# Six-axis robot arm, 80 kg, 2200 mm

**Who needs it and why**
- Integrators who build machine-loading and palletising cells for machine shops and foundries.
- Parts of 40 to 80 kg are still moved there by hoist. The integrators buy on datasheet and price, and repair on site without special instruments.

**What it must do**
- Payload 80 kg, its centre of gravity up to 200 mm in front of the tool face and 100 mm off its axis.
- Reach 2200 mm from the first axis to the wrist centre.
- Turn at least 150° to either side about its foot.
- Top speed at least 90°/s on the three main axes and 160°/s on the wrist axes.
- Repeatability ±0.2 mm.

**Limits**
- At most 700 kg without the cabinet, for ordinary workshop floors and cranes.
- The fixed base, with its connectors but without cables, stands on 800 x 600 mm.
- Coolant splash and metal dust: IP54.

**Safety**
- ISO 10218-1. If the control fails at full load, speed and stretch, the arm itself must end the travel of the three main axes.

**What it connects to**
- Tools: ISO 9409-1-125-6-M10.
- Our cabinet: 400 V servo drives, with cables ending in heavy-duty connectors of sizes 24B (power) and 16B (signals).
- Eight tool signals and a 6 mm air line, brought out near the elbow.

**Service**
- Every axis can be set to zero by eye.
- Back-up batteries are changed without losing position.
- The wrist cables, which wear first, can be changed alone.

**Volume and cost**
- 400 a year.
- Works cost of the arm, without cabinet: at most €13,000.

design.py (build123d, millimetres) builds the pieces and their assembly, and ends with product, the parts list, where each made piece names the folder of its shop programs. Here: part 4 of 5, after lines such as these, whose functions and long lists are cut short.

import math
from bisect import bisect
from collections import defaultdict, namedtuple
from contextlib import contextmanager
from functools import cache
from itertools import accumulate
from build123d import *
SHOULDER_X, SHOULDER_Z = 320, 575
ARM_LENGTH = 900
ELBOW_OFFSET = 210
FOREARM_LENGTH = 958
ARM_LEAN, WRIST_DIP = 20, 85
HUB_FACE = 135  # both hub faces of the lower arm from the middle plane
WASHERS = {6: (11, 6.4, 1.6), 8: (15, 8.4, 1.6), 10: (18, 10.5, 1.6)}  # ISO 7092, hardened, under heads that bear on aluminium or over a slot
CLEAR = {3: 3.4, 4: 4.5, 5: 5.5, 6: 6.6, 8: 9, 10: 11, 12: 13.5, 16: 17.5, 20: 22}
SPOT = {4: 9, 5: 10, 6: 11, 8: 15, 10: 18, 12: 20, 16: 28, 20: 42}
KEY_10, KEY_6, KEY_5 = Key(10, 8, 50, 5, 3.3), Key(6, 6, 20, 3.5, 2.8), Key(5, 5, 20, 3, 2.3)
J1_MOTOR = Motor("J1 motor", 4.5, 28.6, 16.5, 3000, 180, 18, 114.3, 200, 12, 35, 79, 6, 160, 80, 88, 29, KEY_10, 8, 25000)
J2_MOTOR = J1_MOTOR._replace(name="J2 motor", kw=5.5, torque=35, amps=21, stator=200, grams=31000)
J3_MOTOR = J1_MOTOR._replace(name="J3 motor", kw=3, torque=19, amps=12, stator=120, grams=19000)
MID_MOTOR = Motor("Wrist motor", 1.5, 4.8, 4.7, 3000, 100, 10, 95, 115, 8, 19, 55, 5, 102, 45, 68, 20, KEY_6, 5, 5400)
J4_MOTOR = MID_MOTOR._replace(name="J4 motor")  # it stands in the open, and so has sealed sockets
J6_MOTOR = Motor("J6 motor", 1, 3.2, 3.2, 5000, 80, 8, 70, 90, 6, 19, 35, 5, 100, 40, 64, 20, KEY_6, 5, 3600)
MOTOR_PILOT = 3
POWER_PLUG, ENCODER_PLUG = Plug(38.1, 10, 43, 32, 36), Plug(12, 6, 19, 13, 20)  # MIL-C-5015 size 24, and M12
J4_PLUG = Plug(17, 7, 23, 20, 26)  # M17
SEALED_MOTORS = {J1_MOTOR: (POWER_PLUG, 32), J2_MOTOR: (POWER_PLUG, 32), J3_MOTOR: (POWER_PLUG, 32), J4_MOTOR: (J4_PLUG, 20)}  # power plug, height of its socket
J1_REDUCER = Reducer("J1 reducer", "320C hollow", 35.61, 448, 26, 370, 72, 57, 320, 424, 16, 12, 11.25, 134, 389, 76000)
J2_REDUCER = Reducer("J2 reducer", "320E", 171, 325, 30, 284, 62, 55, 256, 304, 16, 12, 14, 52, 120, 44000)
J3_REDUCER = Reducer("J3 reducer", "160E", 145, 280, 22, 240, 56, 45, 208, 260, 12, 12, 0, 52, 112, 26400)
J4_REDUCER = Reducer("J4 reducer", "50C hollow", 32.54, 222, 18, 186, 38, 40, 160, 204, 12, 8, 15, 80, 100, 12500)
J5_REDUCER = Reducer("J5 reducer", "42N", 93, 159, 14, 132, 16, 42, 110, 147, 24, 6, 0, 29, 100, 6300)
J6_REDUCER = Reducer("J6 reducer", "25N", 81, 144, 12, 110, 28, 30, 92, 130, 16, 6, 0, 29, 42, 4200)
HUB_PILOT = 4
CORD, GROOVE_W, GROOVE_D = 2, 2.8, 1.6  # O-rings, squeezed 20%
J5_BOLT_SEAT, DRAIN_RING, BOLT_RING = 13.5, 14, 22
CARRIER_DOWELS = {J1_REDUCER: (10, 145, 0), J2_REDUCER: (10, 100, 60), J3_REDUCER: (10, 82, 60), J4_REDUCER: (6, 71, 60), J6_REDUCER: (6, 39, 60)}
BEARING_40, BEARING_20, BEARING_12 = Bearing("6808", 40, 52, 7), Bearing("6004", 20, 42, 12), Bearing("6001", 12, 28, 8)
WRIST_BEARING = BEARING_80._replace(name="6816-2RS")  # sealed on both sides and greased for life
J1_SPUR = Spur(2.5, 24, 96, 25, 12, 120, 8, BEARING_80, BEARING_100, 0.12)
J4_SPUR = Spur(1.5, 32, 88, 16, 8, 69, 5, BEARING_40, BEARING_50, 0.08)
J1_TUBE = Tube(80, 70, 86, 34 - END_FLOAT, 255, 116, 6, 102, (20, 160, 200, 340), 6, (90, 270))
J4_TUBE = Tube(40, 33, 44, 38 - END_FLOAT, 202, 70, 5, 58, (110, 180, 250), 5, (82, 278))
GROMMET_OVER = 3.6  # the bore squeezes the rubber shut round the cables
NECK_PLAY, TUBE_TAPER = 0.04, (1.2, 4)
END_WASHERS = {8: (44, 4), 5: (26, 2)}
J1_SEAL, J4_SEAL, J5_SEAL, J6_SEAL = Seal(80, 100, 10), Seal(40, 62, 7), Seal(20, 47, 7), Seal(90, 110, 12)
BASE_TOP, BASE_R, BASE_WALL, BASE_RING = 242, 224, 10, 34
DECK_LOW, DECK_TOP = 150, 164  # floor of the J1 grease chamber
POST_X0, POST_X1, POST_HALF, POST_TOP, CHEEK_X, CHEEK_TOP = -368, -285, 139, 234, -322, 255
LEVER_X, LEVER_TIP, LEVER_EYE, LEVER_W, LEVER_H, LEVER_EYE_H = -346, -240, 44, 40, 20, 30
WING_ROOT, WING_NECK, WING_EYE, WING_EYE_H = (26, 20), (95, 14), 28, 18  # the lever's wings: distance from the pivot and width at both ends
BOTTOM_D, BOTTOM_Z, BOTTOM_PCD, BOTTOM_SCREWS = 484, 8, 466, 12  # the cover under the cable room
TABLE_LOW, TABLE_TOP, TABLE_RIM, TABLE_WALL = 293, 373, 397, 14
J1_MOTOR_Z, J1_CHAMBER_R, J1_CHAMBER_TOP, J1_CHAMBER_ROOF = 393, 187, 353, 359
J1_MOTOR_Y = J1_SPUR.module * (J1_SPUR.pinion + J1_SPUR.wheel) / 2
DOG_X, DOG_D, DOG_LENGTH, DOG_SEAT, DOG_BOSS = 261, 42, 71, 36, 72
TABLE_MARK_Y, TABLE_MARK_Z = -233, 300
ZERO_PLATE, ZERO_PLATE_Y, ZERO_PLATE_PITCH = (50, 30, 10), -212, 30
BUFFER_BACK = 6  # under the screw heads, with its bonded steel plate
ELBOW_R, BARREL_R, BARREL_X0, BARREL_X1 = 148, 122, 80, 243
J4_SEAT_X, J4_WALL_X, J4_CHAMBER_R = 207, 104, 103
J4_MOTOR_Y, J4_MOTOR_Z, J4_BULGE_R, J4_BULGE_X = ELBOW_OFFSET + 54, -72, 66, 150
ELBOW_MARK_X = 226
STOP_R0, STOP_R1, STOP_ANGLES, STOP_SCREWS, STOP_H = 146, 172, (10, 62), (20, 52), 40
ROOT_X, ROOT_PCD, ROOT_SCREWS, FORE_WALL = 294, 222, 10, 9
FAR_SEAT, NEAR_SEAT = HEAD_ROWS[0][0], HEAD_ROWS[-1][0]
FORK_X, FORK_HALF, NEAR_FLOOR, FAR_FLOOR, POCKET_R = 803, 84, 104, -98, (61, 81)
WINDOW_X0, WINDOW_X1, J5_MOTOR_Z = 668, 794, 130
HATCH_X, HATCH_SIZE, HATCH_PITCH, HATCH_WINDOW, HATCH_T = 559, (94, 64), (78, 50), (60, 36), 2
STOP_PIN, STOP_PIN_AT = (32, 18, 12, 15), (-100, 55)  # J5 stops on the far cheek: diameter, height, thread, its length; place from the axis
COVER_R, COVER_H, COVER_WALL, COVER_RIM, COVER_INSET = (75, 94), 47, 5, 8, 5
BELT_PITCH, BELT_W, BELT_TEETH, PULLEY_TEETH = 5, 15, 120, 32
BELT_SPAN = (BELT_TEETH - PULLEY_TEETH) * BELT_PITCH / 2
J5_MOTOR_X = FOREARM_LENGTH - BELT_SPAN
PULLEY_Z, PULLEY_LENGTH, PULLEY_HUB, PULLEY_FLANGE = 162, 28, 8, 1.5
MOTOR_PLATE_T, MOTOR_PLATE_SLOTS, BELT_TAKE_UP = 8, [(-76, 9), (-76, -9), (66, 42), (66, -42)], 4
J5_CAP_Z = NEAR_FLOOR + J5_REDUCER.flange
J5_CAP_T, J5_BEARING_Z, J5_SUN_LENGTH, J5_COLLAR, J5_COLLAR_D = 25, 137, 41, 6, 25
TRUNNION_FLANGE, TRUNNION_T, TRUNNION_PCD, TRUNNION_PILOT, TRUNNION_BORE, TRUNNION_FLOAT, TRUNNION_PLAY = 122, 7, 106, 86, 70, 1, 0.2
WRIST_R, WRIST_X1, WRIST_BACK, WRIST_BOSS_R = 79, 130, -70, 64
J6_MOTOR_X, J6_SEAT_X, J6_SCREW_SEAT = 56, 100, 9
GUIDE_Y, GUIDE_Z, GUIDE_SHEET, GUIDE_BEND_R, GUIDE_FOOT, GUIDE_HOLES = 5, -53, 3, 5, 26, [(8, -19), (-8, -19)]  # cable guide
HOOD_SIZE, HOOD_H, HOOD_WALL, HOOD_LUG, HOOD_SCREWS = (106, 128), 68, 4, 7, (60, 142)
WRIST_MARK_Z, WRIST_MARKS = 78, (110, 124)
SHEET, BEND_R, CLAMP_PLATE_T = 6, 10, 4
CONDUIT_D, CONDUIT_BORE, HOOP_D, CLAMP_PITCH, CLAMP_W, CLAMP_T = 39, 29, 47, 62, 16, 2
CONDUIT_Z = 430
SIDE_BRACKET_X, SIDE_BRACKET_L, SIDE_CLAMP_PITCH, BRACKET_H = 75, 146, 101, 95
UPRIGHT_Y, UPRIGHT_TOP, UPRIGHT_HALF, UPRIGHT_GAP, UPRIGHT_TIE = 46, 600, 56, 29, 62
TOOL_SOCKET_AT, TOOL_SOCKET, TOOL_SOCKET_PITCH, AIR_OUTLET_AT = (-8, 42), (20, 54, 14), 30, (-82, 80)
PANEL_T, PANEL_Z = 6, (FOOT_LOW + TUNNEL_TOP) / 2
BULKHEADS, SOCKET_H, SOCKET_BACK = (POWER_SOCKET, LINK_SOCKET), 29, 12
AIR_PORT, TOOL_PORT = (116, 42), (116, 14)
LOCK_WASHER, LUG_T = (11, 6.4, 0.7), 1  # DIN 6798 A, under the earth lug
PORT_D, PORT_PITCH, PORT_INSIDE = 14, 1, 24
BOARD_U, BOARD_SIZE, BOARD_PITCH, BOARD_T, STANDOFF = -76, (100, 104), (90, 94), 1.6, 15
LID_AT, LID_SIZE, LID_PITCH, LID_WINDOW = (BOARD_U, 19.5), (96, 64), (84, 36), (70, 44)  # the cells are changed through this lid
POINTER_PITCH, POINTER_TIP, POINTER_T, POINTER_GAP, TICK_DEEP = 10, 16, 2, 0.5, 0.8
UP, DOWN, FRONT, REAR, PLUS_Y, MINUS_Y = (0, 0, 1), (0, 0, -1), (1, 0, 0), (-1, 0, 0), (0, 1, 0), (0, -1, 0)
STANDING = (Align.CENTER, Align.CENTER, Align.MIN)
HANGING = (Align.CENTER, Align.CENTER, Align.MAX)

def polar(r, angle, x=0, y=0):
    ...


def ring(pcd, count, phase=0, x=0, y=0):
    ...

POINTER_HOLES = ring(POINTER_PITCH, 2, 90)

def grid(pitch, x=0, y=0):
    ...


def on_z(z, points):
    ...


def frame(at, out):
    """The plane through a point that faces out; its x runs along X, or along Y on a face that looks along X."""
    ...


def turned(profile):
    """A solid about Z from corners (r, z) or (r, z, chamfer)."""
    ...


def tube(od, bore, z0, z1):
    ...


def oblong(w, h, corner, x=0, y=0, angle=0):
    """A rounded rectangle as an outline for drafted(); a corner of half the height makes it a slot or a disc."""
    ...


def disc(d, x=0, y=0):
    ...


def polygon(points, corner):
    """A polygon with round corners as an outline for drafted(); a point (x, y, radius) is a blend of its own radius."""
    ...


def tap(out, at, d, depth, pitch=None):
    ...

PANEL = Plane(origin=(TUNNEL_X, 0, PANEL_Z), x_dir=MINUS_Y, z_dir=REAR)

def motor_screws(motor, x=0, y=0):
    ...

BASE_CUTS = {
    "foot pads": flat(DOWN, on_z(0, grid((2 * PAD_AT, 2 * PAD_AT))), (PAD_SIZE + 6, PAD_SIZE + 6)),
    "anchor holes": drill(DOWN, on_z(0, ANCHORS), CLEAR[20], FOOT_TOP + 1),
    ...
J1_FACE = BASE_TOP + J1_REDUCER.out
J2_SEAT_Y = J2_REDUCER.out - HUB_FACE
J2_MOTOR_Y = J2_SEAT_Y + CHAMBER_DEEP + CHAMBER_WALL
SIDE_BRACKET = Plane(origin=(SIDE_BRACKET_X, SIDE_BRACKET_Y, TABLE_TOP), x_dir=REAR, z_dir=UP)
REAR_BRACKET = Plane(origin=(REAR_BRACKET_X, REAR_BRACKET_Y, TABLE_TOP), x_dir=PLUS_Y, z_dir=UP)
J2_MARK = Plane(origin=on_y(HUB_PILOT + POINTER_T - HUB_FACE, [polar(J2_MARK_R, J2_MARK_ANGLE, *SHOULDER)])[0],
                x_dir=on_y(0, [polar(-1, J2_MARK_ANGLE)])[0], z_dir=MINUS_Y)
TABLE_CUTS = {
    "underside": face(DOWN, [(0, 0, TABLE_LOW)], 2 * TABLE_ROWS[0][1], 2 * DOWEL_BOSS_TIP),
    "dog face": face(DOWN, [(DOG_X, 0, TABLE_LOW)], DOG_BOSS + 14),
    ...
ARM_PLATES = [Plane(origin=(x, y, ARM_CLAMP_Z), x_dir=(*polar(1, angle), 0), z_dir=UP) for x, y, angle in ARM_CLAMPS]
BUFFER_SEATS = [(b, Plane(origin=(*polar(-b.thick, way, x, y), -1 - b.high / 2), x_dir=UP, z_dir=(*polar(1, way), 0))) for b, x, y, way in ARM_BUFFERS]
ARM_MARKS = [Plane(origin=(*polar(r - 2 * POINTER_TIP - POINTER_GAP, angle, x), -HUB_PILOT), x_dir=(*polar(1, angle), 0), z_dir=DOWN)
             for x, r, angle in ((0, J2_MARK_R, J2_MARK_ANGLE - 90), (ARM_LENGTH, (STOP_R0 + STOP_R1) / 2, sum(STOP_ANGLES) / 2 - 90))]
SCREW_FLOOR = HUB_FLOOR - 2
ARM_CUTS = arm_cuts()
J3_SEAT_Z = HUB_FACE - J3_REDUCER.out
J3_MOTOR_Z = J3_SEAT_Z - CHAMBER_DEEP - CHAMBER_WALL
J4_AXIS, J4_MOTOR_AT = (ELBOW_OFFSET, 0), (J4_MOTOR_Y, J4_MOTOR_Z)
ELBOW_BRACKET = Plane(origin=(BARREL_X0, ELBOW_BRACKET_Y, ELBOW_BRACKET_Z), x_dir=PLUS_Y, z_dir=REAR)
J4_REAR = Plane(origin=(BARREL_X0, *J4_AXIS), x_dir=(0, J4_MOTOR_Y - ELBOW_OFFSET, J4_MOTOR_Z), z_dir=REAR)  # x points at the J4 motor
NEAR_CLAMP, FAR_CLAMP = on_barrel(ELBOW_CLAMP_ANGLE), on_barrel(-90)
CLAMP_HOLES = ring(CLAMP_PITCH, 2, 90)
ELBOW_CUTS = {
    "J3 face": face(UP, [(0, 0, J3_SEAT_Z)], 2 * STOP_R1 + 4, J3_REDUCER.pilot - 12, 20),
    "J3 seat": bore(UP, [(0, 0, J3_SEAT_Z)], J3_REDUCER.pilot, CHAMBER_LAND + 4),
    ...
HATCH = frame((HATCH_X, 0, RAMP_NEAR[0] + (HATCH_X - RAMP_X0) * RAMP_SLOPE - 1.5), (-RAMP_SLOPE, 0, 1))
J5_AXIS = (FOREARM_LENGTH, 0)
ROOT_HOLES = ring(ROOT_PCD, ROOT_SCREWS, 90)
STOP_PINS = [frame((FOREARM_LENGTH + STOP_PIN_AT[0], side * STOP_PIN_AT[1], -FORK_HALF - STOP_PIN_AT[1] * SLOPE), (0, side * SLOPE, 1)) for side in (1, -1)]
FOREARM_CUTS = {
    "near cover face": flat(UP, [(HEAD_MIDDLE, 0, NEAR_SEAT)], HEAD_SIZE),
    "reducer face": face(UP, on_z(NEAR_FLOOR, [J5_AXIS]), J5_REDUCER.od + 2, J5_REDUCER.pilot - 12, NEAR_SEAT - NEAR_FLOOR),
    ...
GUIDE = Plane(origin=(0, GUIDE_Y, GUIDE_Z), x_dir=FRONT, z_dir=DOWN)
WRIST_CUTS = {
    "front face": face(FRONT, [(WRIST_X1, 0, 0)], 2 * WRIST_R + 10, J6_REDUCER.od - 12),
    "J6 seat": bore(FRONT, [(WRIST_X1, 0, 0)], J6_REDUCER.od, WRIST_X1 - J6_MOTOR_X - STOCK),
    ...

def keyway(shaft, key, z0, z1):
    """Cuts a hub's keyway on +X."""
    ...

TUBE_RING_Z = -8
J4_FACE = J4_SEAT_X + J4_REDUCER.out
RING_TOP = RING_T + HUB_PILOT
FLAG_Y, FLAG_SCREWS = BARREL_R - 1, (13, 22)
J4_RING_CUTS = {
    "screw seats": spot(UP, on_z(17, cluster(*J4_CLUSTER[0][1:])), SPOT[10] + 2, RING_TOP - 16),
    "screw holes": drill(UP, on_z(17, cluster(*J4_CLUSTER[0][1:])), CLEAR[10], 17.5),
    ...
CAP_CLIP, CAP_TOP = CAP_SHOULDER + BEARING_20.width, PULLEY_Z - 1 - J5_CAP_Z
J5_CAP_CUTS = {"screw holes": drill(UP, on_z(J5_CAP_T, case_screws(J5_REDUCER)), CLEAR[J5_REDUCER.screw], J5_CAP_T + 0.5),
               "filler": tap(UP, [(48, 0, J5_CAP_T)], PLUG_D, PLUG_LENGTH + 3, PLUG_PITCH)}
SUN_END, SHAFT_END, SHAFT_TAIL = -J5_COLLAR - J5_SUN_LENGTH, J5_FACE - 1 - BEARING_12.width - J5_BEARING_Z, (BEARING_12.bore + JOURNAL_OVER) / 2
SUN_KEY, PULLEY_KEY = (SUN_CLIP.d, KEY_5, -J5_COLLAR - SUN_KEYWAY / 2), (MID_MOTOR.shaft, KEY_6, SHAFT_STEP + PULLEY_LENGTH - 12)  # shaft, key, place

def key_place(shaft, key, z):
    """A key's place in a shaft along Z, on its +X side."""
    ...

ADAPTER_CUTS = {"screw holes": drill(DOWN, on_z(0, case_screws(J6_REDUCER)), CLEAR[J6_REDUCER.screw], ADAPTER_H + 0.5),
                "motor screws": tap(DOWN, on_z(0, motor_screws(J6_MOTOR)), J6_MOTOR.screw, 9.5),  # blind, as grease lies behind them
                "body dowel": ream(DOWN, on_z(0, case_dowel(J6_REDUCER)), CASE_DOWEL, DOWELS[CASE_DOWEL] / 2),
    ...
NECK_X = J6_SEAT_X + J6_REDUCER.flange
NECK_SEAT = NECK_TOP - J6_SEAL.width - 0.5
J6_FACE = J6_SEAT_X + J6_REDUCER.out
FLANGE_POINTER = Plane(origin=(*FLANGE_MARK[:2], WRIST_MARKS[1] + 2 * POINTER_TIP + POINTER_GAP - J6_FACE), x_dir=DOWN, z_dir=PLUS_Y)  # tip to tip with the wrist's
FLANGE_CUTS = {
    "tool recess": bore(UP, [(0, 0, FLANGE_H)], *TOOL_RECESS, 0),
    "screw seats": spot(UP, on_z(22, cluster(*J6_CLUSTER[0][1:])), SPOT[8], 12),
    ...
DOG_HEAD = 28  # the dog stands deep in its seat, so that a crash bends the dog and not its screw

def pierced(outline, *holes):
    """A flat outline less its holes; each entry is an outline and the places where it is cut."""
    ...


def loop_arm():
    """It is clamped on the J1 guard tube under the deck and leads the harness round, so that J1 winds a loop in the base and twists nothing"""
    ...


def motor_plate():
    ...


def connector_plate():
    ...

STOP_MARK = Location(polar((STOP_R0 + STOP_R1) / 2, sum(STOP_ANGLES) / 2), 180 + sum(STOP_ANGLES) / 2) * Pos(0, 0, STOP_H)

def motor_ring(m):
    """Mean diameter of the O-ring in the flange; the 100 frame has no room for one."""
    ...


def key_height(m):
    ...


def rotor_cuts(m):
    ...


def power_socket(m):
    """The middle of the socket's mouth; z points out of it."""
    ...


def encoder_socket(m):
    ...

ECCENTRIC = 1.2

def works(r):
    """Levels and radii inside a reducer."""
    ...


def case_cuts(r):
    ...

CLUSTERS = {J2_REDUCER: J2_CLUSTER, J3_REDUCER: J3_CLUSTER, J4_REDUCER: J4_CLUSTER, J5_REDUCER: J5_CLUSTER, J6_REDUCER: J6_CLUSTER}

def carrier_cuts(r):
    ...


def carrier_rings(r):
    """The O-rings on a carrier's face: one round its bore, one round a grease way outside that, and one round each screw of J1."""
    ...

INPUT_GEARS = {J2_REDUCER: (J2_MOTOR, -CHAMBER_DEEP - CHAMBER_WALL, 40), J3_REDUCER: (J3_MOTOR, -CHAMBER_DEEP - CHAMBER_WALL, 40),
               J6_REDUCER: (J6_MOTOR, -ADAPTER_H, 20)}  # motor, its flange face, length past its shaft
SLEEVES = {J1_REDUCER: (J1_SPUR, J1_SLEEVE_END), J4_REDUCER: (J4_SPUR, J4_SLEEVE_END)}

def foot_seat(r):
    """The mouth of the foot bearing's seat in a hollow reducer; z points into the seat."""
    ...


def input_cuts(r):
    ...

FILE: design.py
def make_lock_washer():
    od, hole, thick = LOCK_WASHER
    with BuildPart() as washer:
        add(tube(od, hole, 0, thick))
        with PolarLocations(od / 2, 12):
            Box(2.4, 0.5, 3 * thick, mode=Mode.SUBTRACT)
    return washer.part


def make_circlip(c):
    r, side = c.groove / 2, math.copysign(1, c.d - c.groove)
    eyes = [polar(r + side * c.wide, angle) for angle in (-20, 20)]
    with BuildPart() as clip:
        with BuildSketch():
            Circle(max(r, r + side * c.wide))
            Circle(min(r, r + side * c.wide), mode=Mode.SUBTRACT)
            Rectangle(2 * r, 2 * eyes[1][1], align=(Align.MIN, Align.CENTER), mode=Mode.SUBTRACT)
            with Locations(*eyes):
                Circle(1.9)
                Circle(1, mode=Mode.SUBTRACT)
        extrude(amount=c.thick)
    return clip.part


def make_o_ring(bore_d):
    with BuildPart() as seal:
        Torus((bore_d + CORD) / 2, CORD / 2)
    return seal.part


def make_lip_seal(s):
    """The air side lies on z = 0."""
    r, outer, w = s.bore / 2, s.od / 2, s.width
    lip = min(0.3 * w, 0.45 * (outer - r))
    return turned([(outer, 0, 0.3), (outer, w, 0.3), (0.25 * r + 0.75 * outer, w), (0.25 * r + 0.75 * outer, 0.3 * w), (r + lip, 0.3 * w), (r + lip, 0.95 * w),
                   (r + 0.7 * lip, 0.95 * w), (r, 0.72 * w), (r + 0.6 * lip, 0.28 * w), (r + 0.6 * lip, 0)])


def raceway(b, play=0):
    """The inner ring's groove, in which the balls hold the two rings together; they are drawn in one with the outer ring"""
    r, w = 0.35 * b.bore + 0.15 * b.od + play, b.width
    return [(r, 0.3 * w), (r - 0.8, 0.3 * w + 0.3), (r - 0.8, 0.7 * w - 0.3), (r, 0.7 * w)]


def make_inner_ring(b):
    groove = raceway(b)
    return turned([(b.bore / 2, 0, 0.5), (groove[0][0], 0), *groove, (groove[0][0], b.width), (b.bore / 2, b.width, 0.5)])


def make_outer_ring(b):
    balls = raceway(b, 0.03)[::-1]
    return turned([(balls[0][0], 0.4), (b.od / 2 - 2, 0.4), (b.od / 2 - 2, 0), (b.od / 2, 0, 0.5), (b.od / 2, b.width, 0.5), (b.od / 2 - 2, b.width),
                   (b.od / 2 - 2, b.width - 0.4), (balls[0][0], b.width - 0.4), *balls])


PULLEY_R = PULLEY_TEETH * BELT_PITCH / (2 * math.pi)
BELT_LAND, BELT_BACK, BELT_TOOTH = 0.57, 1.2, [(-1.5, 0), (-0.8, 1.9), (0.8, 1.9), (1.5, 0)]  # HTD 5M
SET_SCREW_AT = frame((0, MID_MOTOR.shaft / 2 - 0.01, PULLEY_LENGTH - PULLEY_HUB + 2.6), PLUS_Y)


def make_pulley():
    face_end, tip = PULLEY_LENGTH - PULLEY_HUB, PULLEY_R - BELT_LAND
    groove = polygon([(0.3, 1.65), (-2.1, 1.1), (-2.1, -1.1), (0.3, -1.65)], 0)()
    with BuildPart() as pulley:
        with BuildSketch():
            Circle(tip)
            with PolarLocations(tip, PULLEY_TEETH, 180 / PULLEY_TEETH):
                add(groove, mode=Mode.SUBTRACT)
        extrude(amount=face_end)
        add([tube(2 * tip + 5, 0, z, z + PULLEY_FLANGE) for z in (0, face_end - PULLEY_FLANGE)])
        add(tube(2 * MID_MOTOR.shaft, 0, face_end, PULLEY_LENGTH))
        add([tube(MID_MOTOR.shaft, 0, 0, PULLEY_LENGTH), SET_SCREW_AT * tube(4, 0, -2, 12)], mode=Mode.SUBTRACT)
        keyway(MID_MOTOR.shaft, KEY_6, 0, PULLEY_LENGTH)
    return pulley.part


def make_set_screw():
    with BuildPart() as screw:
        add(turned([(0, -8), (2, -8, 0.7), (2, 0, 0.3), (0, 0)]))
        with BuildSketch():
            RegularPolygon(1, 6, major_radius=False)
        extrude(amount=-2.5, mode=Mode.SUBTRACT)
    return screw.part


def on_belt(along, inward):
    """A point so far round the loop from the top of the motor's pulley, and so far inside the pitch line."""
    lap, along = divmod(along, BELT_TEETH * BELT_PITCH / 2)
    x, y = polar(PULLEY_R - inward, 90 - math.degrees(max(along - BELT_SPAN, 0) / PULLEY_R), min(along, BELT_SPAN))
    return (BELT_SPAN - x, -y) if lap else (x, y)


def make_belt():
    teeth = [on_belt((k + 0.5) * BELT_PITCH + along, BELT_LAND + deep) for k in range(BELT_TEETH) for along, deep in BELT_TOOTH]
    with BuildPart() as belt:
        with BuildSketch(Plane.XY.offset(-BELT_W / 2)):
            with Locations((BELT_SPAN / 2, 0)):
                SlotCenterToCenter(BELT_SPAN, 2 * (PULLEY_R + BELT_BACK))
            Polygon(*teeth[::-1], align=None, mode=Mode.SUBTRACT)
        extrude(amount=BELT_W)
    return belt.part


def make_saddle(d):
    """A slotted saddle; the conduit runs along X and lies on z = 0."""
    with BuildPart() as clamp:
        with BuildSketch(Plane.YZ):
            SlotOverall(2 * (d + CLAMP_T), d + 2 * CLAMP_T, rotation=90)
            Rectangle(CLAMP_PITCH + 14, 2 * CLAMP_T)
            SlotOverall(2 * d, d, rotation=90, mode=Mode.SUBTRACT)
            split(bisect_by=Plane.ZX)
        extrude(amount=CLAMP_W / 2, both=True)
        extrude(Plane.XY.offset(d / 4) * oblong(d + 16, 8, 4, angle=90)(), amount=d, mode=Mode.SUBTRACT)
        with Locations(*CLAMP_HOLES):
            Hole(CLEAR[6] / 2)
    return clamp.part


def make_buffer(b):
    with BuildPart() as block:
        extrude(oblong(b.high, b.wide, 4)(), amount=b.thick)
        fillet(block.edges().group_by(Axis.Z)[-1], 2)
        with Locations(*on_z(b.thick, ring(b.pitch, 2))):
            CounterBoreHole(CLEAR[6] / 2, SPOT[6] / 2, b.thick - BUFFER_BACK)
    return block.part


def make_stop_pin():
    """A steel stud with a polyurethane tyre; it stands on z = 0."""
    d, high, stud, length = STOP_PIN
    with BuildPart() as pin:
        add(turned([(0, -length), (stud / 2, -length, 0.8), (stud / 2, 0), (d / 2, 0), (d / 2, high, 1.5), (0, high)]))
        with BuildSketch(Plane.XY.offset(high)):
            RegularPolygon(4, 6, major_radius=False)
        extrude(amount=-7, mode=Mode.SUBTRACT)
    return pin.part


def make_grommet(g):
    """Slit, to go round the laid cables; its collar lies on z = 0. It has a tight hole for each cable, and these are drawn as one"""
    r = (g.bore + GROMMET_OVER) / 2
    with BuildPart() as grommet:
        add(turned([(0, -g.deep), (r, -g.deep, 3), (r, 0), (g.collar / 2, 0), (g.collar / 2, 3), (g.nose / 2, g.high), (0, g.high)]))
        with Locations((0, g.offset)):
            Hole(g.hole / 2)
    return grommet.part


def make_bulkhead_socket(s):
    """Heavy-duty bulkhead housing with its insert and two locking levers."""
    long, wide = s.flange
    with BuildPart() as socket:
        extrude(pierced(oblong(long, wide, 4), (disc(CLEAR[4]), grid(s.pitch))), amount=4)
        extrude(oblong(long - 20, wide, 4)(), amount=SOCKET_H)
        extrude(oblong(s.window[0] - 2, s.window[1] - 1, 3)(), amount=-SOCKET_BACK)
        extrude(Plane.XY.offset(SOCKET_H) * oblong(*s.window, 2)(), amount=-10, mode=Mode.SUBTRACT)
        with Locations(*on_z(SOCKET_H - 6, grid((long - 39, wide + 3)))):
            Box(18, 3, 22)
    return socket.part


def make_port(outside):
    """A round fitting with a hexagon, screwed through a plate whose face is z = 0."""
    with BuildPart() as port:
        add(turned([(0, -PORT_INSIDE), (PORT_D / 2, -PORT_INSIDE, 0.7), (PORT_D / 2, 0), (6, 0), (6, outside, 0.5), (4, outside), (4, 4), (0, 4)]))
        with BuildSketch():
            RegularPolygon(8.5, 6, major_radius=False)
        extrude(amount=4)
    return port.part


def make_tool_socket():
    wide, long, high = TOOL_SOCKET
    with BuildPart() as socket:
        extrude(pierced(oblong(TOOL_SOCKET_PITCH + 10, 10, 5), (disc(CLEAR[4]), ring(TOOL_SOCKET_PITCH, 2))), amount=3)
        Box(wide - 4, long, high, align=STANDING)
        Box(wide, long / 3, high + 2, align=STANDING)
    return socket.part


def make_standoff():
    with BuildPart() as standoff:
        with BuildSketch():
            RegularPolygon(2.75, 6, major_radius=False)
        extrude(amount=STANDOFF)
        Cylinder(1.5, 4, align=HANGING)
        add(tube(3, 0, STANDOFF - 7, STANDOFF), mode=Mode.SUBTRACT)
    return standoff.part


# ---------------------------------------------------------------- the links' places

ARM = Plane(origin=(SHOULDER_X, -HUB_FACE, SHOULDER_Z), x_dir=Vector(UP).rotate(Axis.Y, -ARM_LEAN), z_dir=MINUS_Y).location
ELBOW = ARM * Pos(ARM_LENGTH, 0, -HUB_FACE) * Rot(Z=-90)
FOREARM = ELBOW * Pos(0, ELBOW_OFFSET)
WRIST = FOREARM * Pos(FOREARM_LENGTH, 0) * Rot(Z=-WRIST_DIP)
FLOOR, FLIP = Location(), Rot(X=180)


# ---------------------------------------------------------------- putting it together: each call places copies and adds their step to the order

PLACES, BODIES, JOINS, ORDER = defaultdict(list), defaultdict(list), [], []
BENCHES = [ORDER]  # the robot, and the sub-assemblies that are being built beside it


def seat(link, at, out=UP, turn=0):
    return link * frame(at, out).location * Rot(Z=turn)


def point(at, *local):
    return [round(c, 3) for c in (at * Pos(*local)).position]


def heading(at, way=UP):
    return [round(c, 6) for c in (at * Pos(way)).position - at.position]


def place(name, body, *places):
    names = [f"{name}-{len(PLACES[name]) + k + 1}" for k in range(len(places))]
    PLACES[name] += places
    BODIES[body] += names
    return names


def place_of(name):
    piece, _, k = name.rpartition("-")
    return PLACES[piece][int(k) - 1]


def put(names, at, way=UP, travel=60, **how):
    BENCHES[-1].append({"put": names, **(how or {"from": heading(at, way), "travel": travel})})


def mount(name, body, at, way=UP, travel=60, **how):
    names = place(name, body, at)
    put(names, at, way, travel, **how)
    return names[0]


@contextmanager
def aside(name, at, way=UP, travel=200, **how):
    """What is mounted inside this block is built on a bench and then fitted as one."""
    BENCHES.append([])
    yield
    ORDER.append({"group": name, "steps": BENCHES.pop()})
    put([f"@{name}"], at, way, travel, **how)


def screw_in(name, body, link, threads, grip=0, travel=30):
    places = [seat(link, at, threads.out) * Pos(0, 0, grip) for at in threads.at]
    put(names := place(name, body, *places), places[0], UP, travel)
    return names


def screws(body, link, threads, grip, length, kind="Screw"):
    # Socket screws are class 12.9, and every screw is set with medium threadlocker; only the thread is listed
    # The shop can't treat A356 to T6, so in aluminium they get 10 N m (M6), 25 (M8), 55 (M10) and 100 (M12) only
    return screw_in(f"{kind} M{threads.size}x{length}", body, link, threads, grip, length + 2)


def o_ring(bore_d, body, at):
    mount(f"O-ring {bore_d}x{CORD}", body, at, in_place="opened")  # a closed ring, stretched or laid into its groove


def lip_seal(size, body, at, housing, way=DOWN):
    JOINS.append([mount(f"Shaft seal {size.bore}", body, at, way), housing, "press"])  # rim and lip are drawn as fitted


def bearing(size, at, outer_body, inner_body, housing=None, shaft=None, way=UP):
    """A ring is pressed in the housing or on the shaft that is named; the other one floats."""
    rings = place(f"Bearing {size.name} outer ring", outer_body, at) + place(f"Bearing {size.name} inner ring", inner_body, at)
    put(rings, at, way)
    JOINS.extend([part, holder, "press"] for part, holder in zip(rings, (housing, shaft)) if holder)


def dowels(body, link, holes, holder):
    for at in holes.at:  # m6 in blind H7 holes, drawn nominal
        JOINS.append([mount(f"Dowel {holes.size}", body, seat(link, at, holes.out), travel=20), holder, "press"])


def diamond_pin(body, link, hole, holder, turn=0):
    """Its lands bear square to the line from the pilot's axis, so that the pilot centres and the pin only clocks."""
    JOINS.append([mount(f"Diamond pin {hole.size}", body, seat(link, hole.at[0], hole.out, turn), travel=20), holder, "press"])


def earth_screw(body, link, threads):
    mount("Lock washer", body, seat(link, threads.at[0], threads.out))
    screw_in("Earth screw", body, link, threads, LOCK_WASHER[2] + LUG_T)


def pointer(body, at):
    mount("Zero pointer", body, at, travel=3)
    screws(body, at, tap(UP, on_z(0, POINTER_HOLES), 4, 8), POINTER_T, 6, "Button screw")


def saddle(name, body, at, length=8):
    mount(name, body, at)
    screws(body, at, tap(UP, on_z(0, CLAMP_HOLES), 6, length), CLAMP_T, length)


def reducer_unit(r, at, clock, case_body, output_body):
    # Discs and cranks orbit and spin inside the unit; they are listed with its carrier
    w, output = works(r), at * Rot(Z=clock)
    parts = place(f"{r.name} case", case_body, at)
    parts += place(f"{r.name} bearing", case_body, at * Pos(0, 0, w.rear - w.bearing), at * Pos(0, 0, w.front))
    parts += place(f"{r.name} seal", case_body, at * Pos(0, 0, w.nose) * FLIP)
    parts += place(f"{r.name} carrier", output_body, output)
    parts += place(f"{r.name} disc", output_body, *[output * Pos(side * ECCENTRIC, 0, w.rear + 0.75 + k * w.disc) for k, side in enumerate((1, -1))])
    parts += place(f"{r.name} crank", output_body, *[output * Pos(p) for p in ring(2 * w.crank_r, 3, 60)])
    put(parts, at)
    if r in CARRIER_DOWELS:
        diamond_pin(output_body, output, carrier_cuts(r)["dowel"], f"{r.name} carrier-1", CARRIER_DOWELS[r][2])
    o_ring(r.pilot - 2 * CORD, case_body, at * Pos(0, 0, TUBE_RING_Z))
    for d, middle in carrier_rings(r):
        o_ring(d - CORD, output_body, output * Pos(middle) * Pos(0, 0, -CORD / 2))


def centre_gear(axis, r, at, tube_body, carrier_body):
    (spur, end), body = SLEEVES[r], f"{axis} gear"
    hub, top = at * Pos(0, 0, end) * (FLIP if end < 0 else Location()), spur.hub + spur.width
    with aside(body, hub):
        sleeve = mount(f"{r.name} input", body, at)
        bearing(spur.foot, at * foot_seat(r), carrier_body, body, shaft=sleeve)
        gear = mount(f"{axis} centre gear", body, hub)
        screws(body, at, input_cuts(r)["wheel screws"], top, 5 * round((top + 1.5 * spur.screw) / 5))
        bearing(spur.bearing, hub * Pos(0, 0, top - spur.bearing.width), body, tube_body, gear)


def guard_tube(axis, size, body, at):
    with aside(f"{axis} guard tube", at, UP, size.length + 10):
        mount(f"{axis} guard tube", body, at)
        o_ring(size.neck - 2 * CORD, body, at * Pos(0, 0, TUBE_RING_Z))


def motor_unit(axis, clock=0):
    """A motor with its key; gives the place of its shaft."""
    (m, body, at), rotor = MOTORS[axis], f"{axis} rotor"
    shaft = at * Rot(Z=clock)
    MOTOR_PARTS[axis] = {part: place(f"{m.name} {part}", body, at)[0] for part in ("stator", "brake", "encoder")} | {"rotor": place(f"{m.name} rotor", rotor, shaft)[0]}
    put(list(MOTOR_PARTS[axis].values()), at)
    mount(f"Key {m.key.width}", rotor, shaft * key_place(m.shaft, m.key, key_height(m)))
    if motor_ring(m):
        o_ring(motor_ring(m) - CORD, body, at * Pos(0, 0, -CORD / 2))
    return shaft


def end_washer(body, at, screw, length):
    mount(f"End washer {screw}", body, at)
    screws(body, at, tap(UP, [(0, 0, 0)], screw, length), END_WASHERS[screw][1], length)


def geared_motor(axis, gearing, length, clock=0):
    """A motor with a pinion, or with a reducer's input gear, on its shaft."""
    (m, body, at), rotor = MOTORS[axis], f"{axis} rotor"
    with aside(f"{axis} motor", at, DOWN):
        if gearing in INPUT_GEARS:
            shaft, (_, flange_z, past) = motor_unit(axis), INPUT_GEARS[gearing]
            mount(f"{gearing.name} input", rotor, shaft * Pos(0, 0, -flange_z), travel=m.reach)
            screws(rotor, shaft, rotor_cuts(m)["end screw"], past, past + 5 * round(2 * m.end_screw / 5))
        else:
            shaft = motor_unit(axis, clock + 180 / gearing.pinion)
            mount(f"{axis} pinion", rotor, shaft * Pos(0, 0, m.collar), travel=m.reach)
            end_washer(rotor, shaft * Pos(0, 0, m.reach + 1), m.end_screw, int(2.5 * m.end_screw))
    screws(body, at, tap(DOWN, on_z(0, motor_screws(m)), m.screw, length), m.flange, length)


J1_SEAT, J2_SEAT, J3_SEAT = Pos(0, 0, BASE_TOP), seat(FLOOR, (SHOULDER_X, J2_SEAT_Y, SHOULDER_Z), MINUS_Y), ELBOW * Pos(0, 0, J3_SEAT_Z)
J4_SEAT, J5_SEAT, J6_SEAT = seat(FOREARM, (J4_SEAT_X, 0, 0), FRONT), seat(FOREARM, (*J5_AXIS, J5_CAP_Z), DOWN), seat(WRIST, (J6_SEAT_X, 0, 0), FRONT)
J4_MESH = math.degrees(math.atan2(J4_MOTOR_Z, J4_MOTOR_Y - ELBOW_OFFSET))

MOTORS = {"J1": (J1_MOTOR, "turntable", seat(FLOOR, (0, J1_MOTOR_Y, J1_MOTOR_Z), DOWN)),
          "J2": (J2_MOTOR, "turntable", seat(FLOOR, (SHOULDER_X, J2_MOTOR_Y, SHOULDER_Z), MINUS_Y)),
          "J3": (J3_MOTOR, "elbow", seat(ELBOW, (0, 0, J3_MOTOR_Z), UP, -90)),
          "J4": (J4_MOTOR, "elbow", seat(ELBOW, (BARREL_X0, *J4_MOTOR_AT), FRONT, 90)),
          "J5": (MID_MOTOR, "forearm", seat(FOREARM, (J5_MOTOR_X, 0, J5_MOTOR_Z))),
          "J6": (J6_MOTOR, "wrist", seat(WRIST, (J6_MOTOR_X, 0, 0), FRONT, 90))}
GROMMETS = [("J1", "turntable", Pos(0, 0, TABLE_TOP + J1_TUBE.flange)), ("J4", "elbow", ELBOW * J4_REAR.offset(J4_TUBE.flange).location)]
MOTOR_PARTS, PLUG_TURNS = {}, {"J1": (0, 0), "J2": (-90, 180), "J3": (60, 0), "J4": (0, 0)}
PANEL_FACE, BOARD = PANEL.location * Pos(0, 0, PANEL_T), PANEL.location * Pos(BOARD_U, 0, -STANDOFF) * FLIP


def build_base():
    base = mount("Base", "base", FLOOR)
    lip_seal(J1_SEAL, "base", Pos(0, 0, DECK_TOP - J1_SEAL.width - 1), base, UP)
    screw_in("Grease plug", "base", FLOOR, BASE_CUTS["drain"])
    mount("Stop lever", "base", Pos(LEVER_X, 0, POST_TOP))
    screws("base", FLOOR, BASE_CUTS["lever screw"], 14, 40)
    screws("base", FLOOR, BASE_CUTS["wing screws"], WING_EYE_H, 40)


def build_j1():
    with aside("J1 reducer", J1_SEAT):
        reducer_unit(J1_REDUCER, J1_SEAT, 0, "base", "turntable")
        centre_gear("J1", J1_REDUCER, J1_SEAT, "turntable", "turntable")
    screws("base", FLOOR, BASE_CUTS["reducer screws"], J1_REDUCER.flange, 45)
    mount("Zero plate", "base", J1_SEAT * Pos(0, 0, J1_REDUCER.flange))
    screws("base", J1_SEAT, case_cuts(J1_REDUCER)["zero plate"], ZERO_PLATE[2], 16)
    with aside("turntable", FLOOR):
        mount("Turntable", "turntable", FLOOR)
        mount("Stop dog", "turntable", Pos(DOG_X, 0, TABLE_LOW - DOG_LENGTH), DOWN)
        screws("turntable", FLOOR, TABLE_CUTS["dog screw"], DOG_LENGTH + DOG_SEAT - DOG_HEAD, 100)
        for port in ("J1 filler", "J2 filler"):
            screw_in("Grease plug", "turntable", FLOOR, TABLE_CUTS[port])
    screws("turntable", J1_SEAT, carrier_cuts(J1_REDUCER)["output screws"], TABLE_TOP - J1_FACE, 90)
    guard_tube("J1", J1_TUBE, "turntable", Pos(0, 0, TABLE_TOP))
    mount("Upright bracket", "turntable", Pos(0, UPRIGHT_Y, TABLE_TOP + J1_TUBE.flange))
    screws("turntable", FLOOR, TABLE_CUTS["tube screws"], J1_TUBE.flange + SHEET, 20)
    arm_at = Pos(0, 0, TABLE_TOP - J1_TUBE.length + TUBE_TAPER[1])
    JOINS.append([mount("Loop arm", "turntable", arm_at, DOWN, 140), "J1 guard tube-1", "clamp"])
    screw_in("Screw M5x30", "turntable", arm_at, loop_arm().cuts["screw hole"])
    geared_motor("J1", J1_SPUR, 35)
    mount("Side bracket", "turntable", SIDE_BRACKET.location)
    mount("Rear bracket", "turntable", REAR_BRACKET.location)
    screws("turntable", FLOOR, TABLE_CUTS["bracket screws"], SHEET, 16)
    pointer("turntable", seat(FLOOR, (0, TABLE_MARK_Y, TABLE_MARK_Z), MINUS_Y, -90))


def hub_screws(r, at):
    for d, _, _ in CLUSTERS[r]:
        screws("lower arm", at, carrier_cuts(r)[f"M{d} screws"], SCREW_FLOOR, {8: 40, 10: 45, 16: 50}[d])


def build_j2():
    with aside("J2 reducer", J2_SEAT):
        reducer_unit(J2_REDUCER, J2_SEAT, 90 + ARM_LEAN, "turntable", "lower arm")
    screws("turntable", FLOOR, TABLE_CUTS["J2 screws"], J2_REDUCER.flange, 50)
    geared_motor("J2", J2_REDUCER, 35)
    pointer("turntable", J2_MARK.location)
    with aside("lower arm", ARM):
        mount("Lower arm", "lower arm", ARM)
        for k, (b, at) in enumerate(BUFFER_SEATS, 1):
            mount(b.name, "lower arm", ARM * at.location)
            screws("lower arm", ARM, ARM_CUTS[f"buffer {k} screws"], BUFFER_BACK, 16)
        for at in ARM_MARKS:
            pointer("lower arm", ARM * at.location)
        for port in ("lower drain", "upper drain"):
            screw_in("Grease plug", "lower arm", ARM, ARM_CUTS[port])
    hub_screws(J2_REDUCER, PLACES["J2 reducer carrier"][0])


def build_elbow():
    stop, bracket_at = J3_SEAT, ELBOW * ELBOW_BRACKET.location
    with aside("elbow", ELBOW, DOWN):
        housing = mount("Elbow housing", "elbow", ELBOW)
        for port in ("J3 filler", "J4 drain"):
            screw_in("Grease plug", "elbow", ELBOW, ELBOW_CUTS[port])
        with aside("J3 reducer", J3_SEAT):
            reducer_unit(J3_REDUCER, J3_SEAT, -90, "elbow", "lower arm")
        screws("elbow", ELBOW, ELBOW_CUTS["J3 screws"], J3_REDUCER.flange, 40)
        dowels("elbow", ELBOW, ELBOW_CUTS["stop dowels"], housing)
        mount("Elbow stop", "elbow", stop)
        screws("elbow", ELBOW, ELBOW_CUTS["stop screws"], STOP_H - 8, 45)
        pointer("elbow", stop * STOP_MARK)
        pointer("elbow", ELBOW * Pos(ELBOW_MARK_X, ELBOW_OFFSET, BARREL_R))
        geared_motor("J3", J3_REDUCER, 35)
        with aside("J4 reducer", J4_SEAT):
            reducer_unit(J4_REDUCER, J4_SEAT, -90, "elbow", "forearm")
            centre_gear("J4", J4_REDUCER, J4_SEAT * Rot(Z=J4_MESH), "elbow", "forearm")
        screws("elbow", ELBOW, ELBOW_CUTS["J4 screws"], J4_REDUCER.flange, 30)
        guard_tube("J4", J4_TUBE, "elbow", ELBOW * J4_REAR.location)
        screws("elbow", ELBOW, ELBOW_CUTS["tube screws"], J4_TUBE.flange, 12)
        o_ring(J4_MOTOR.pilot - 2 * CORD - 1, "elbow", MOTORS["J4"][2] * Pos(0, 0, MOTOR_PILOT + GROOVE_D - CORD / 2))
        geared_motor("J4", J4_SPUR, 20, J4_MESH - 90)
        mount("Elbow bracket", "elbow", bracket_at)
        screws("elbow", ELBOW, ELBOW_CUTS["bracket screws"], SHEET, 16)
        socket, outlet = [seat(bracket_at, (x, -SHEET, z), MINUS_Y) for x, z in (TOOL_SOCKET_AT, AIR_OUTLET_AT)]
        mount("Tool socket", "elbow", socket)
        screws("elbow", socket, tap(UP, on_z(0, ring(TOOL_SOCKET_PITCH, 2)), 4, SHEET), 3, 8)
        mount("Air coupling", "elbow", outlet)  # through the bracket
    hub_screws(J3_REDUCER, PLACES["J3 reducer carrier"][0])


def build_forearm():
    carrier = PLACES["J4 reducer carrier"][0]
    at = carrier * Pos(0, 0, J4_REDUCER.out)
    output_ring = mount("J4 ring", "forearm", at)
    screw_in("Washer 10", "forearm", at, J4_RING_CUTS["screw holes"])
    screws("forearm", carrier, carrier_cuts(J4_REDUCER)["M10 screws"], 17 + WASHERS[10][2], 35)
    lip_seal(J4_SEAL, "forearm", at * Pos(0, 0, RING_TOP - 1) * FLIP, output_ring)
    dowels("forearm", at, J4_RING_CUTS["forearm dowel"], output_ring)
    screw_in("Grease plug", "forearm", at, J4_RING_CUTS["filler"])
    mount("Forearm", "forearm", FOREARM, FRONT)
    for name, x in (("Washer 8", ROOT_X), ("Screw M8x35", ROOT_X + WASHERS[8][2])):
        for y, z in ROOT_HOLES:  # these come in from the side, past the forearm's head
            mount(name, "forearm", seat(FOREARM, (x, y, z), FRONT), path=[heading(FOREARM, (37, 0, 0)), heading(FOREARM, (0, y, z))])
    screws("forearm", FOREARM, tap(UP, FOREARM_CUTS["root pad screws"].at[1:], 6, 10), 0, 8)
    for pin in STOP_PINS:
        mount("Stop pin", "forearm", FOREARM * pin.location, path=[heading(FOREARM * pin.location, (0, 0, 30)), heading(FOREARM, (0, 2 * pin.origin.Y, 0))])
    mount("Zero flag", "forearm", FOREARM * Pos(J4_FACE, FLAG_Y, -5), PLUS_Y)
    screws("forearm", at, J4_RING_CUTS["flag screws"], 13, 20)


def build_j5():
    cap_at, shaft_at, pivot = [FOREARM * Pos(*J5_AXIS, z) for z in (J5_CAP_Z, J5_BEARING_Z, FAR_FLOOR)]
    diamond_pin("forearm", FOREARM, FOREARM_CUTS["reducer dowel"], "Forearm-1")
    with aside("J5 reducer", FOREARM):
        reducer_unit(J5_REDUCER, J5_SEAT, WRIST_DIP - 180, "forearm", "wrist")
    with aside("wrist body", FOREARM, path=[heading(FOREARM, (0, 0, -HUB_PILOT)), heading(FOREARM, (200, 0, 0))]):
        bearing(WRIST_BEARING, WRIST * Pos(0, 0, -WRIST_R), "wrist", "forearm", mount("Wrist body", "wrist", WRIST), way=DOWN)
        screw_in("Grease plug", "wrist", WRIST, WRIST_CUTS["J5 drain"])
    mount("Trunnion", "forearm", pivot, DOWN)
    screws("forearm", FOREARM, FOREARM_CUTS["trunnion screws"], TRUNNION_T, 20)
    mount("Cable guide", "wrist", WRIST * GUIDE.location, travel=80)
    screws("wrist", WRIST, WRIST_CUTS["guide screws"], GUIDE_SHEET, 10)
    screws("wrist", WRIST, WRIST_CUTS["J5 screws"], J5_REDUCER.out + J5_REDUCER.back - J5_BOLT_SEAT, 65)
    with aside("J5 input", FOREARM):
        cap = mount("J5 bearing cap", "forearm", cap_at)
        with aside("J5 input shaft", shaft_at, UP, 110):
            shaft = mount("J5 input shaft", "J5 input", shaft_at)
            bearing(BEARING_20, shaft_at, "forearm", "J5 input", cap, shaft)
            mount("Circlip 20", "J5 input", shaft_at * Pos(0, 0, BEARING_20.width))
        mount("Circlip 42", "forearm", cap_at * Pos(0, 0, CAP_CLIP))
        mount("Key 5", "J5 input", shaft_at * key_place(*SUN_KEY), path=[heading(shaft_at, (12, 0, 0)), heading(shaft_at, (0, 0, -70))])
        mount("J5 reducer input", "J5 input", J5_SEAT, travel=70)
        mount("Circlip 15", "J5 input", shaft_at * Pos(0, 0, SUN_END) * FLIP)
        bearing(BEARING_12, shaft_at * Pos(0, 0, SHAFT_END), "wrist", "J5 input", shaft=shaft, way=DOWN)
        lip_seal(J5_SEAL, "forearm", cap_at * Pos(0, 0, CAP_TOP) * FLIP, cap)
        mount("Key 6", "J5 input", shaft_at * key_place(*PULLEY_KEY))
        screw_in("Grease plug", "forearm", cap_at, J5_CAP_CUTS["filler"])
    screws("forearm", FOREARM, FOREARM_CUTS["reducer screws"], J5_REDUCER.flange + J5_CAP_T, 55)
    with aside("J5 motor", FOREARM, UP, 260):
        motor_at = motor_unit("J5")
        mount("Motor plate", "forearm", motor_at)
        screws("forearm", motor_at, motor_plate().cuts["motor screws"], MID_MOTOR.flange, 20)
    screw_in("Washer 6", "forearm", FOREARM, FOREARM_CUTS["plate screws"], MOTOR_PLATE_T)
    screws("forearm", FOREARM, FOREARM_CUTS["plate screws"], MOTOR_PLATE_T + WASHERS[6][2], 20)
    toothed = PULLEY_LENGTH - PULLEY_HUB
    for body, at in (("J5 rotor", FOREARM * Pos(J5_MOTOR_X, 0, PULLEY_Z + toothed) * FLIP), ("J5 input", FOREARM * Pos(*J5_AXIS, PULLEY_Z))):
        put(place("Pulley", body, at), FOREARM)
        mount("Set screw", body, at * SET_SCREW_AT.location * Pos(0, 0, 8), travel=12)
    mount("Belt", "forearm", FOREARM * Pos(J5_MOTOR_X, 0, PULLEY_Z + toothed / 2), in_place="wound")  # endless: it goes on with the second pulley


def build_j6():
    adapter_at, cap_at, flange_at = [seat(WRIST, (x, 0, 0), FRONT) for x in (J6_MOTOR_X, NECK_X, J6_FACE)]
    with aside("J6 drive", J6_SEAT, UP, 280):
        adapter = mount("J6 motor adapter", "wrist", adapter_at)
        dowels("wrist", adapter_at, ADAPTER_CUTS["body dowel"], adapter)
        diamond_pin("wrist", adapter_at, ADAPTER_CUTS["reducer dowel"], adapter)
        with aside("J6 reducer", J6_SEAT):
            reducer_unit(J6_REDUCER, J6_SEAT, 0, "wrist", "flange")
        geared_motor("J6", J6_REDUCER, 16)
    cap = mount("J6 seal cap", "wrist", cap_at)
    screws("wrist", WRIST, WRIST_CUTS["J6 screws"], NECK_X + J6_SCREW_SEAT - J6_MOTOR_X, 80)
    screw_in("Grease plug", "wrist", adapter_at, ADAPTER_CUTS["drain"])
    lip_seal(J6_SEAL, "wrist", cap_at * Pos(0, 0, NECK_SEAT + J6_SEAL.width) * FLIP, cap)
    mount("Tool flange", "flange", flange_at)
    screws("flange", J6_SEAT, carrier_cuts(J6_REDUCER)["M8 screws"], 22, 35)
    screw_in("Grease plug", "flange", flange_at, FLANGE_CUTS["filler"])
    for x, turn in zip(WRIST_MARKS, (180, 0)):
        pointer("wrist", seat(WRIST, (x, 0, WRIST_MARK_Z), UP, turn))
    pointer("flange", flange_at * FLANGE_POINTER.location)


def build_conduit():
    for at in ARM_PLATES:
        mount("Anchor plate", "lower arm", ARM * at.location, (-1, 0, 1))
    screws("lower arm", ARM, ARM_CUTS["post screws"], SHEET, 16)
    for name, at, x in (("Conduit clamp", REAR_BRACKET, 0), *[("Side hoop", SIDE_BRACKET, side * SIDE_CLAMP_PITCH / 2) for side in (1, -1)]):
        saddle(name, "turntable", seat(at.location, (x, 0, CONDUIT_Z - TABLE_TOP), PLUS_Y))
    for at in ARM_PLATES:
        saddle("Conduit clamp", "lower arm", ARM * at.offset(SHEET).location)
    for at in (NEAR_CLAMP, FAR_CLAMP):
        mount("Clamp plate", "elbow", ELBOW * at.location)
        saddle("Conduit clamp", "elbow", ELBOW * at.offset(CLAMP_PLATE_T).location, 16)
    for axis, (power, encoder) in PLUG_TURNS.items():
        m, body, at = MOTORS[axis]
        MOTOR_PARTS[axis]["power plug"] = mount(f"{axis} power plug" if m in (J2_MOTOR, J4_MOTOR) else "Power plug", body, at * power_socket(m).location * Rot(Z=power), travel=20)
        MOTOR_PARTS[axis]["encoder plug"] = mount("Encoder plug", body, at * encoder_socket(m).location * Rot(Z=encoder), travel=20)


def build_covers():
    """Connector plate, covers, lid, hatch and hood are bedded on liquid gasket"""
    for axis, body, at in GROMMETS:
        JOINS.append([mount(f"{axis} grommet", body, at, travel=16), f"{axis} guard tube-1", "press"])
    earth_screw("base", FLOOR, BASE_CUTS["earth screw"])
    earth_screw("lower arm", ARM, ARM_CUTS["earth screw"])
    with aside("connector plate", PANEL_FACE):
        threads = connector_plate().cuts
        mount("Connector plate", "base", PANEL.location)
        for socket in BULKHEADS:
            mount(socket.name, "base", PANEL_FACE * Pos(socket.at))
        screws("base", PANEL.location, threads["socket screws"], 4, 10)
        mount("Air coupling", "base", PANEL_FACE * Pos(AIR_PORT))
        mount("Signal socket", "base", PANEL_FACE * Pos(TOOL_PORT))
        screw_in("Standoff", "base", PANEL.location, tap(DOWN, on_z(0, grid(BOARD_PITCH, BOARD_U)), 3, PANEL_T))
        mount("Encoder board", "base", BOARD)
        screws("base", BOARD, tap(UP, on_z(0, grid(BOARD_PITCH)), 3, 6), BOARD_T, 6)
    screws("base", FLOOR, BASE_CUTS["panel screws"], PANEL_T, 16)
    mount("Battery lid", "base", PANEL_FACE * Pos(LID_AT))
    screws("base", PANEL.location, threads["lid screws"], HATCH_T, 8)
    mount("Bottom cover", "base", seat(FLOOR, (0, 0, BOTTOM_Z), DOWN))  # the robot is built on an open stand
    screws("base", FLOOR, BASE_CUTS["cover screws"], HATCH_T, 10, "Button screw")
    for side, z, out in (("near", NEAR_SEAT, UP), ("far", FAR_SEAT, DOWN)):
        mount("Oval cover", "forearm", seat(FOREARM, (0, 0, z), out))
        screws("forearm", FOREARM, FOREARM_CUTS[f"{side} cover screws"], COVER_RIM - 1, 16)
    mount("Hatch plate", "forearm", FOREARM * HATCH.location)
    screws("forearm", FOREARM, FOREARM_CUTS["hatch screws"], HATCH_T, 10, "Button screw")
    mount("Motor hood", "wrist", seat(WRIST, (WRIST_BACK, 0, 0), REAR))
    screws("wrist", WRIST, WRIST_CUTS["hood screws"], HOOD_LUG, 16)


def build_robot():
    for stage in (build_base, build_j1, build_j2, build_elbow, build_forearm, build_j5, build_j6, build_conduit, build_covers):
        stage()


# ---------------------------------------------------------------- wiring

def encoder_nets(axis):
    return ["+5V", "GND", f"{axis}_DATA+", f"{axis}_DATA-", "VBAT", "GND", "SCREEN"]


LINK_NETS = ["+5V", "GND", *[net for axis in MOTORS for net in encoder_nets(axis)[2:4]], "SCREEN"]
MOTOR_WIRES = {"J1": (6, 14), "J2": (10, 17), "J3": (4, 12), "J4": (0.75, 7), "J5": (0.75, 7), "J6": (0.75, 7)}  # mm2, and the cable's diameter
CORE_COLOURS = ["red", "black", "blue", "violet", "orange", "brown", "white", "grey"]
CLAMP_NAMES = ["rear clamp", "lower clamp", "upper clamp", "near clamp", "far clamp"]
SHARED_ENDS = ("power", "J1 strip", "J4 strip")  # each axis has six pins of its own on these
INNER_PLUGS = {"power": "Mini-Fit 2x3", "encoder": "Micro-Fit 2x4"}  # under the gasketed covers


def core(net, pin, amps):
    return [net, str(pin), str(pin), "green" if net == "SCREEN" else CORE_COLOURS[(pin - 1) % len(CORE_COLOURS)], amps]


def encoder_cable(axis, start, end):
    """Three pairs; the screen's drain wire has the seventh pin."""
    return {"kind": "7x0.14 screened twisted-pair robot cable", "d": 5, "from": start, "to": end,
            "cores": [core(net, pin, 0.1) for pin, net in enumerate(encoder_nets(axis), 1)]}


def motor_leads(axis):
    """Net, mm2, colour and amps of a motor's six leads, in the order of its plug's pins."""
    size, amps = MOTOR_WIRES[axis][0], MOTORS[axis][0].amps
    return [(f"{axis}_U", size, "red", amps), (f"{axis}_V", size, "white", amps), (f"{axis}_W", size, "black", amps), ("PE", size, "green-yellow", 0),
            (f"{axis}_BRAKE+", 0.5, "yellow", 1), (f"{axis}_BRAKE-", 0.5, "blue", 1)]


def motor_pin(axis, end, pin):
    return str(pin + 6 * list(MOTORS).index(axis) * (end in SHARED_ENDS))


def motor_wires(axis, start, end):
    """A motor cable's bare cores, which bear twist and tight bends; they lie only in closed, earthed housings."""
    return [[net, *(f"{at}.{motor_pin(axis, at, pin)}" for at in (start, end)), f"{mm2} mm2 {colour} flex 600 V", amps]
            for pin, (net, mm2, colour, amps) in enumerate(motor_leads(axis), 1)]


def motor_cable(axis, start, end):
    """Wherever it lies in the open it has its PUR jacket and its screens: one round the brake pair and one over all, both joined to PE where the jacket ends."""
    size, d = MOTOR_WIRES[axis]
    return {"kind": f"4x{size}+2x0.5 screened robot cable 600 V", "d": d, "from": start, "to": end,
            "cores": [[net, *(motor_pin(axis, at, pin) for at in (start, end)), f"{colour} {mm2} mm2", amps] for pin, (net, mm2, colour, amps) in enumerate(motor_leads(axis), 1)]}


def motor_ends(axis):
    (m, _, at), ends = MOTORS[axis], {}
    power = (J4_PLUG, "M17 6") if m is J4_MOTOR else (POWER_PLUG, "M40 6")
    for kind, part, socket, (plug, by) in (("power", "brake", power_socket, power), ("encoder", "encoder", encoder_socket, (ENCODER_PLUG, "M12 8"))):
        if m in SEALED_MOTORS:
            drawn = MOTOR_PARTS[axis][f"{kind} plug"]
            end = {"drawn": drawn, "by": by, "at": point(place_of(drawn), plug.outlet, 0, plug.height), "out": heading(place_of(drawn), FRONT)}
            end |= {"amps": 46} if plug is POWER_PLUG else {}
        else:
            mouth_at = at * socket(m).location
            end = {"by": INNER_PLUGS[kind], "at": point(mouth_at, 0, 0, 0), "out": heading(mouth_at), "row": heading(mouth_at, FRONT)}
        ends[f"{axis} {kind}"] = {"on": MOTOR_PARTS[axis]["encoder" if m is J6_MOTOR else part], "keyed": "numbered sleeves", **end}
    return ends


def pair_ends(other, way):
    """The plug pairs in the forearm at which the wrist harness, the one that wears, parts from the main one."""
    return {f"{kind} pair": {"by": by, "mates": f"{other}.{kind} pair", "body": "forearm", "keyed": "numbered sleeves", "at": point(FOREARM, 650, y, -52),
                             "out": heading(FOREARM, (way, 0, -0.65 * way)), "row": heading(FOREARM, PLUS_Y)} for (kind, by), y in zip(INNER_PLUGS.items(), (18, -14))}


def earth_end(k, link, at, face_out, way):
    return {"on": f"Earth screw-{k}", "by": "ring M6", "at": point(seat(link, at, face_out), 0, 0, LOCK_WASHER[2]), "out": heading(link, way), "row": heading(link, face_out)}


def bulkhead_end(socket, amps, mm2):
    # Crimp contacts in the back of the insert, with no hood on this side
    return {"on": "Connector plate-1", "drawn": f"{socket.name}-1", "by": "heavy-duty", "amps": amps, "mm2": mm2, "keyed": "housings of two sizes",
            "at": point(PANEL_FACE, *socket.at, -SOCKET_BACK), "out": FRONT}


def port_end(name, by):
    return {"on": name, "by": by, "at": point(place_of(name), 0, 0, -PORT_INSIDE), "out": heading(place_of(name), DOWN)}
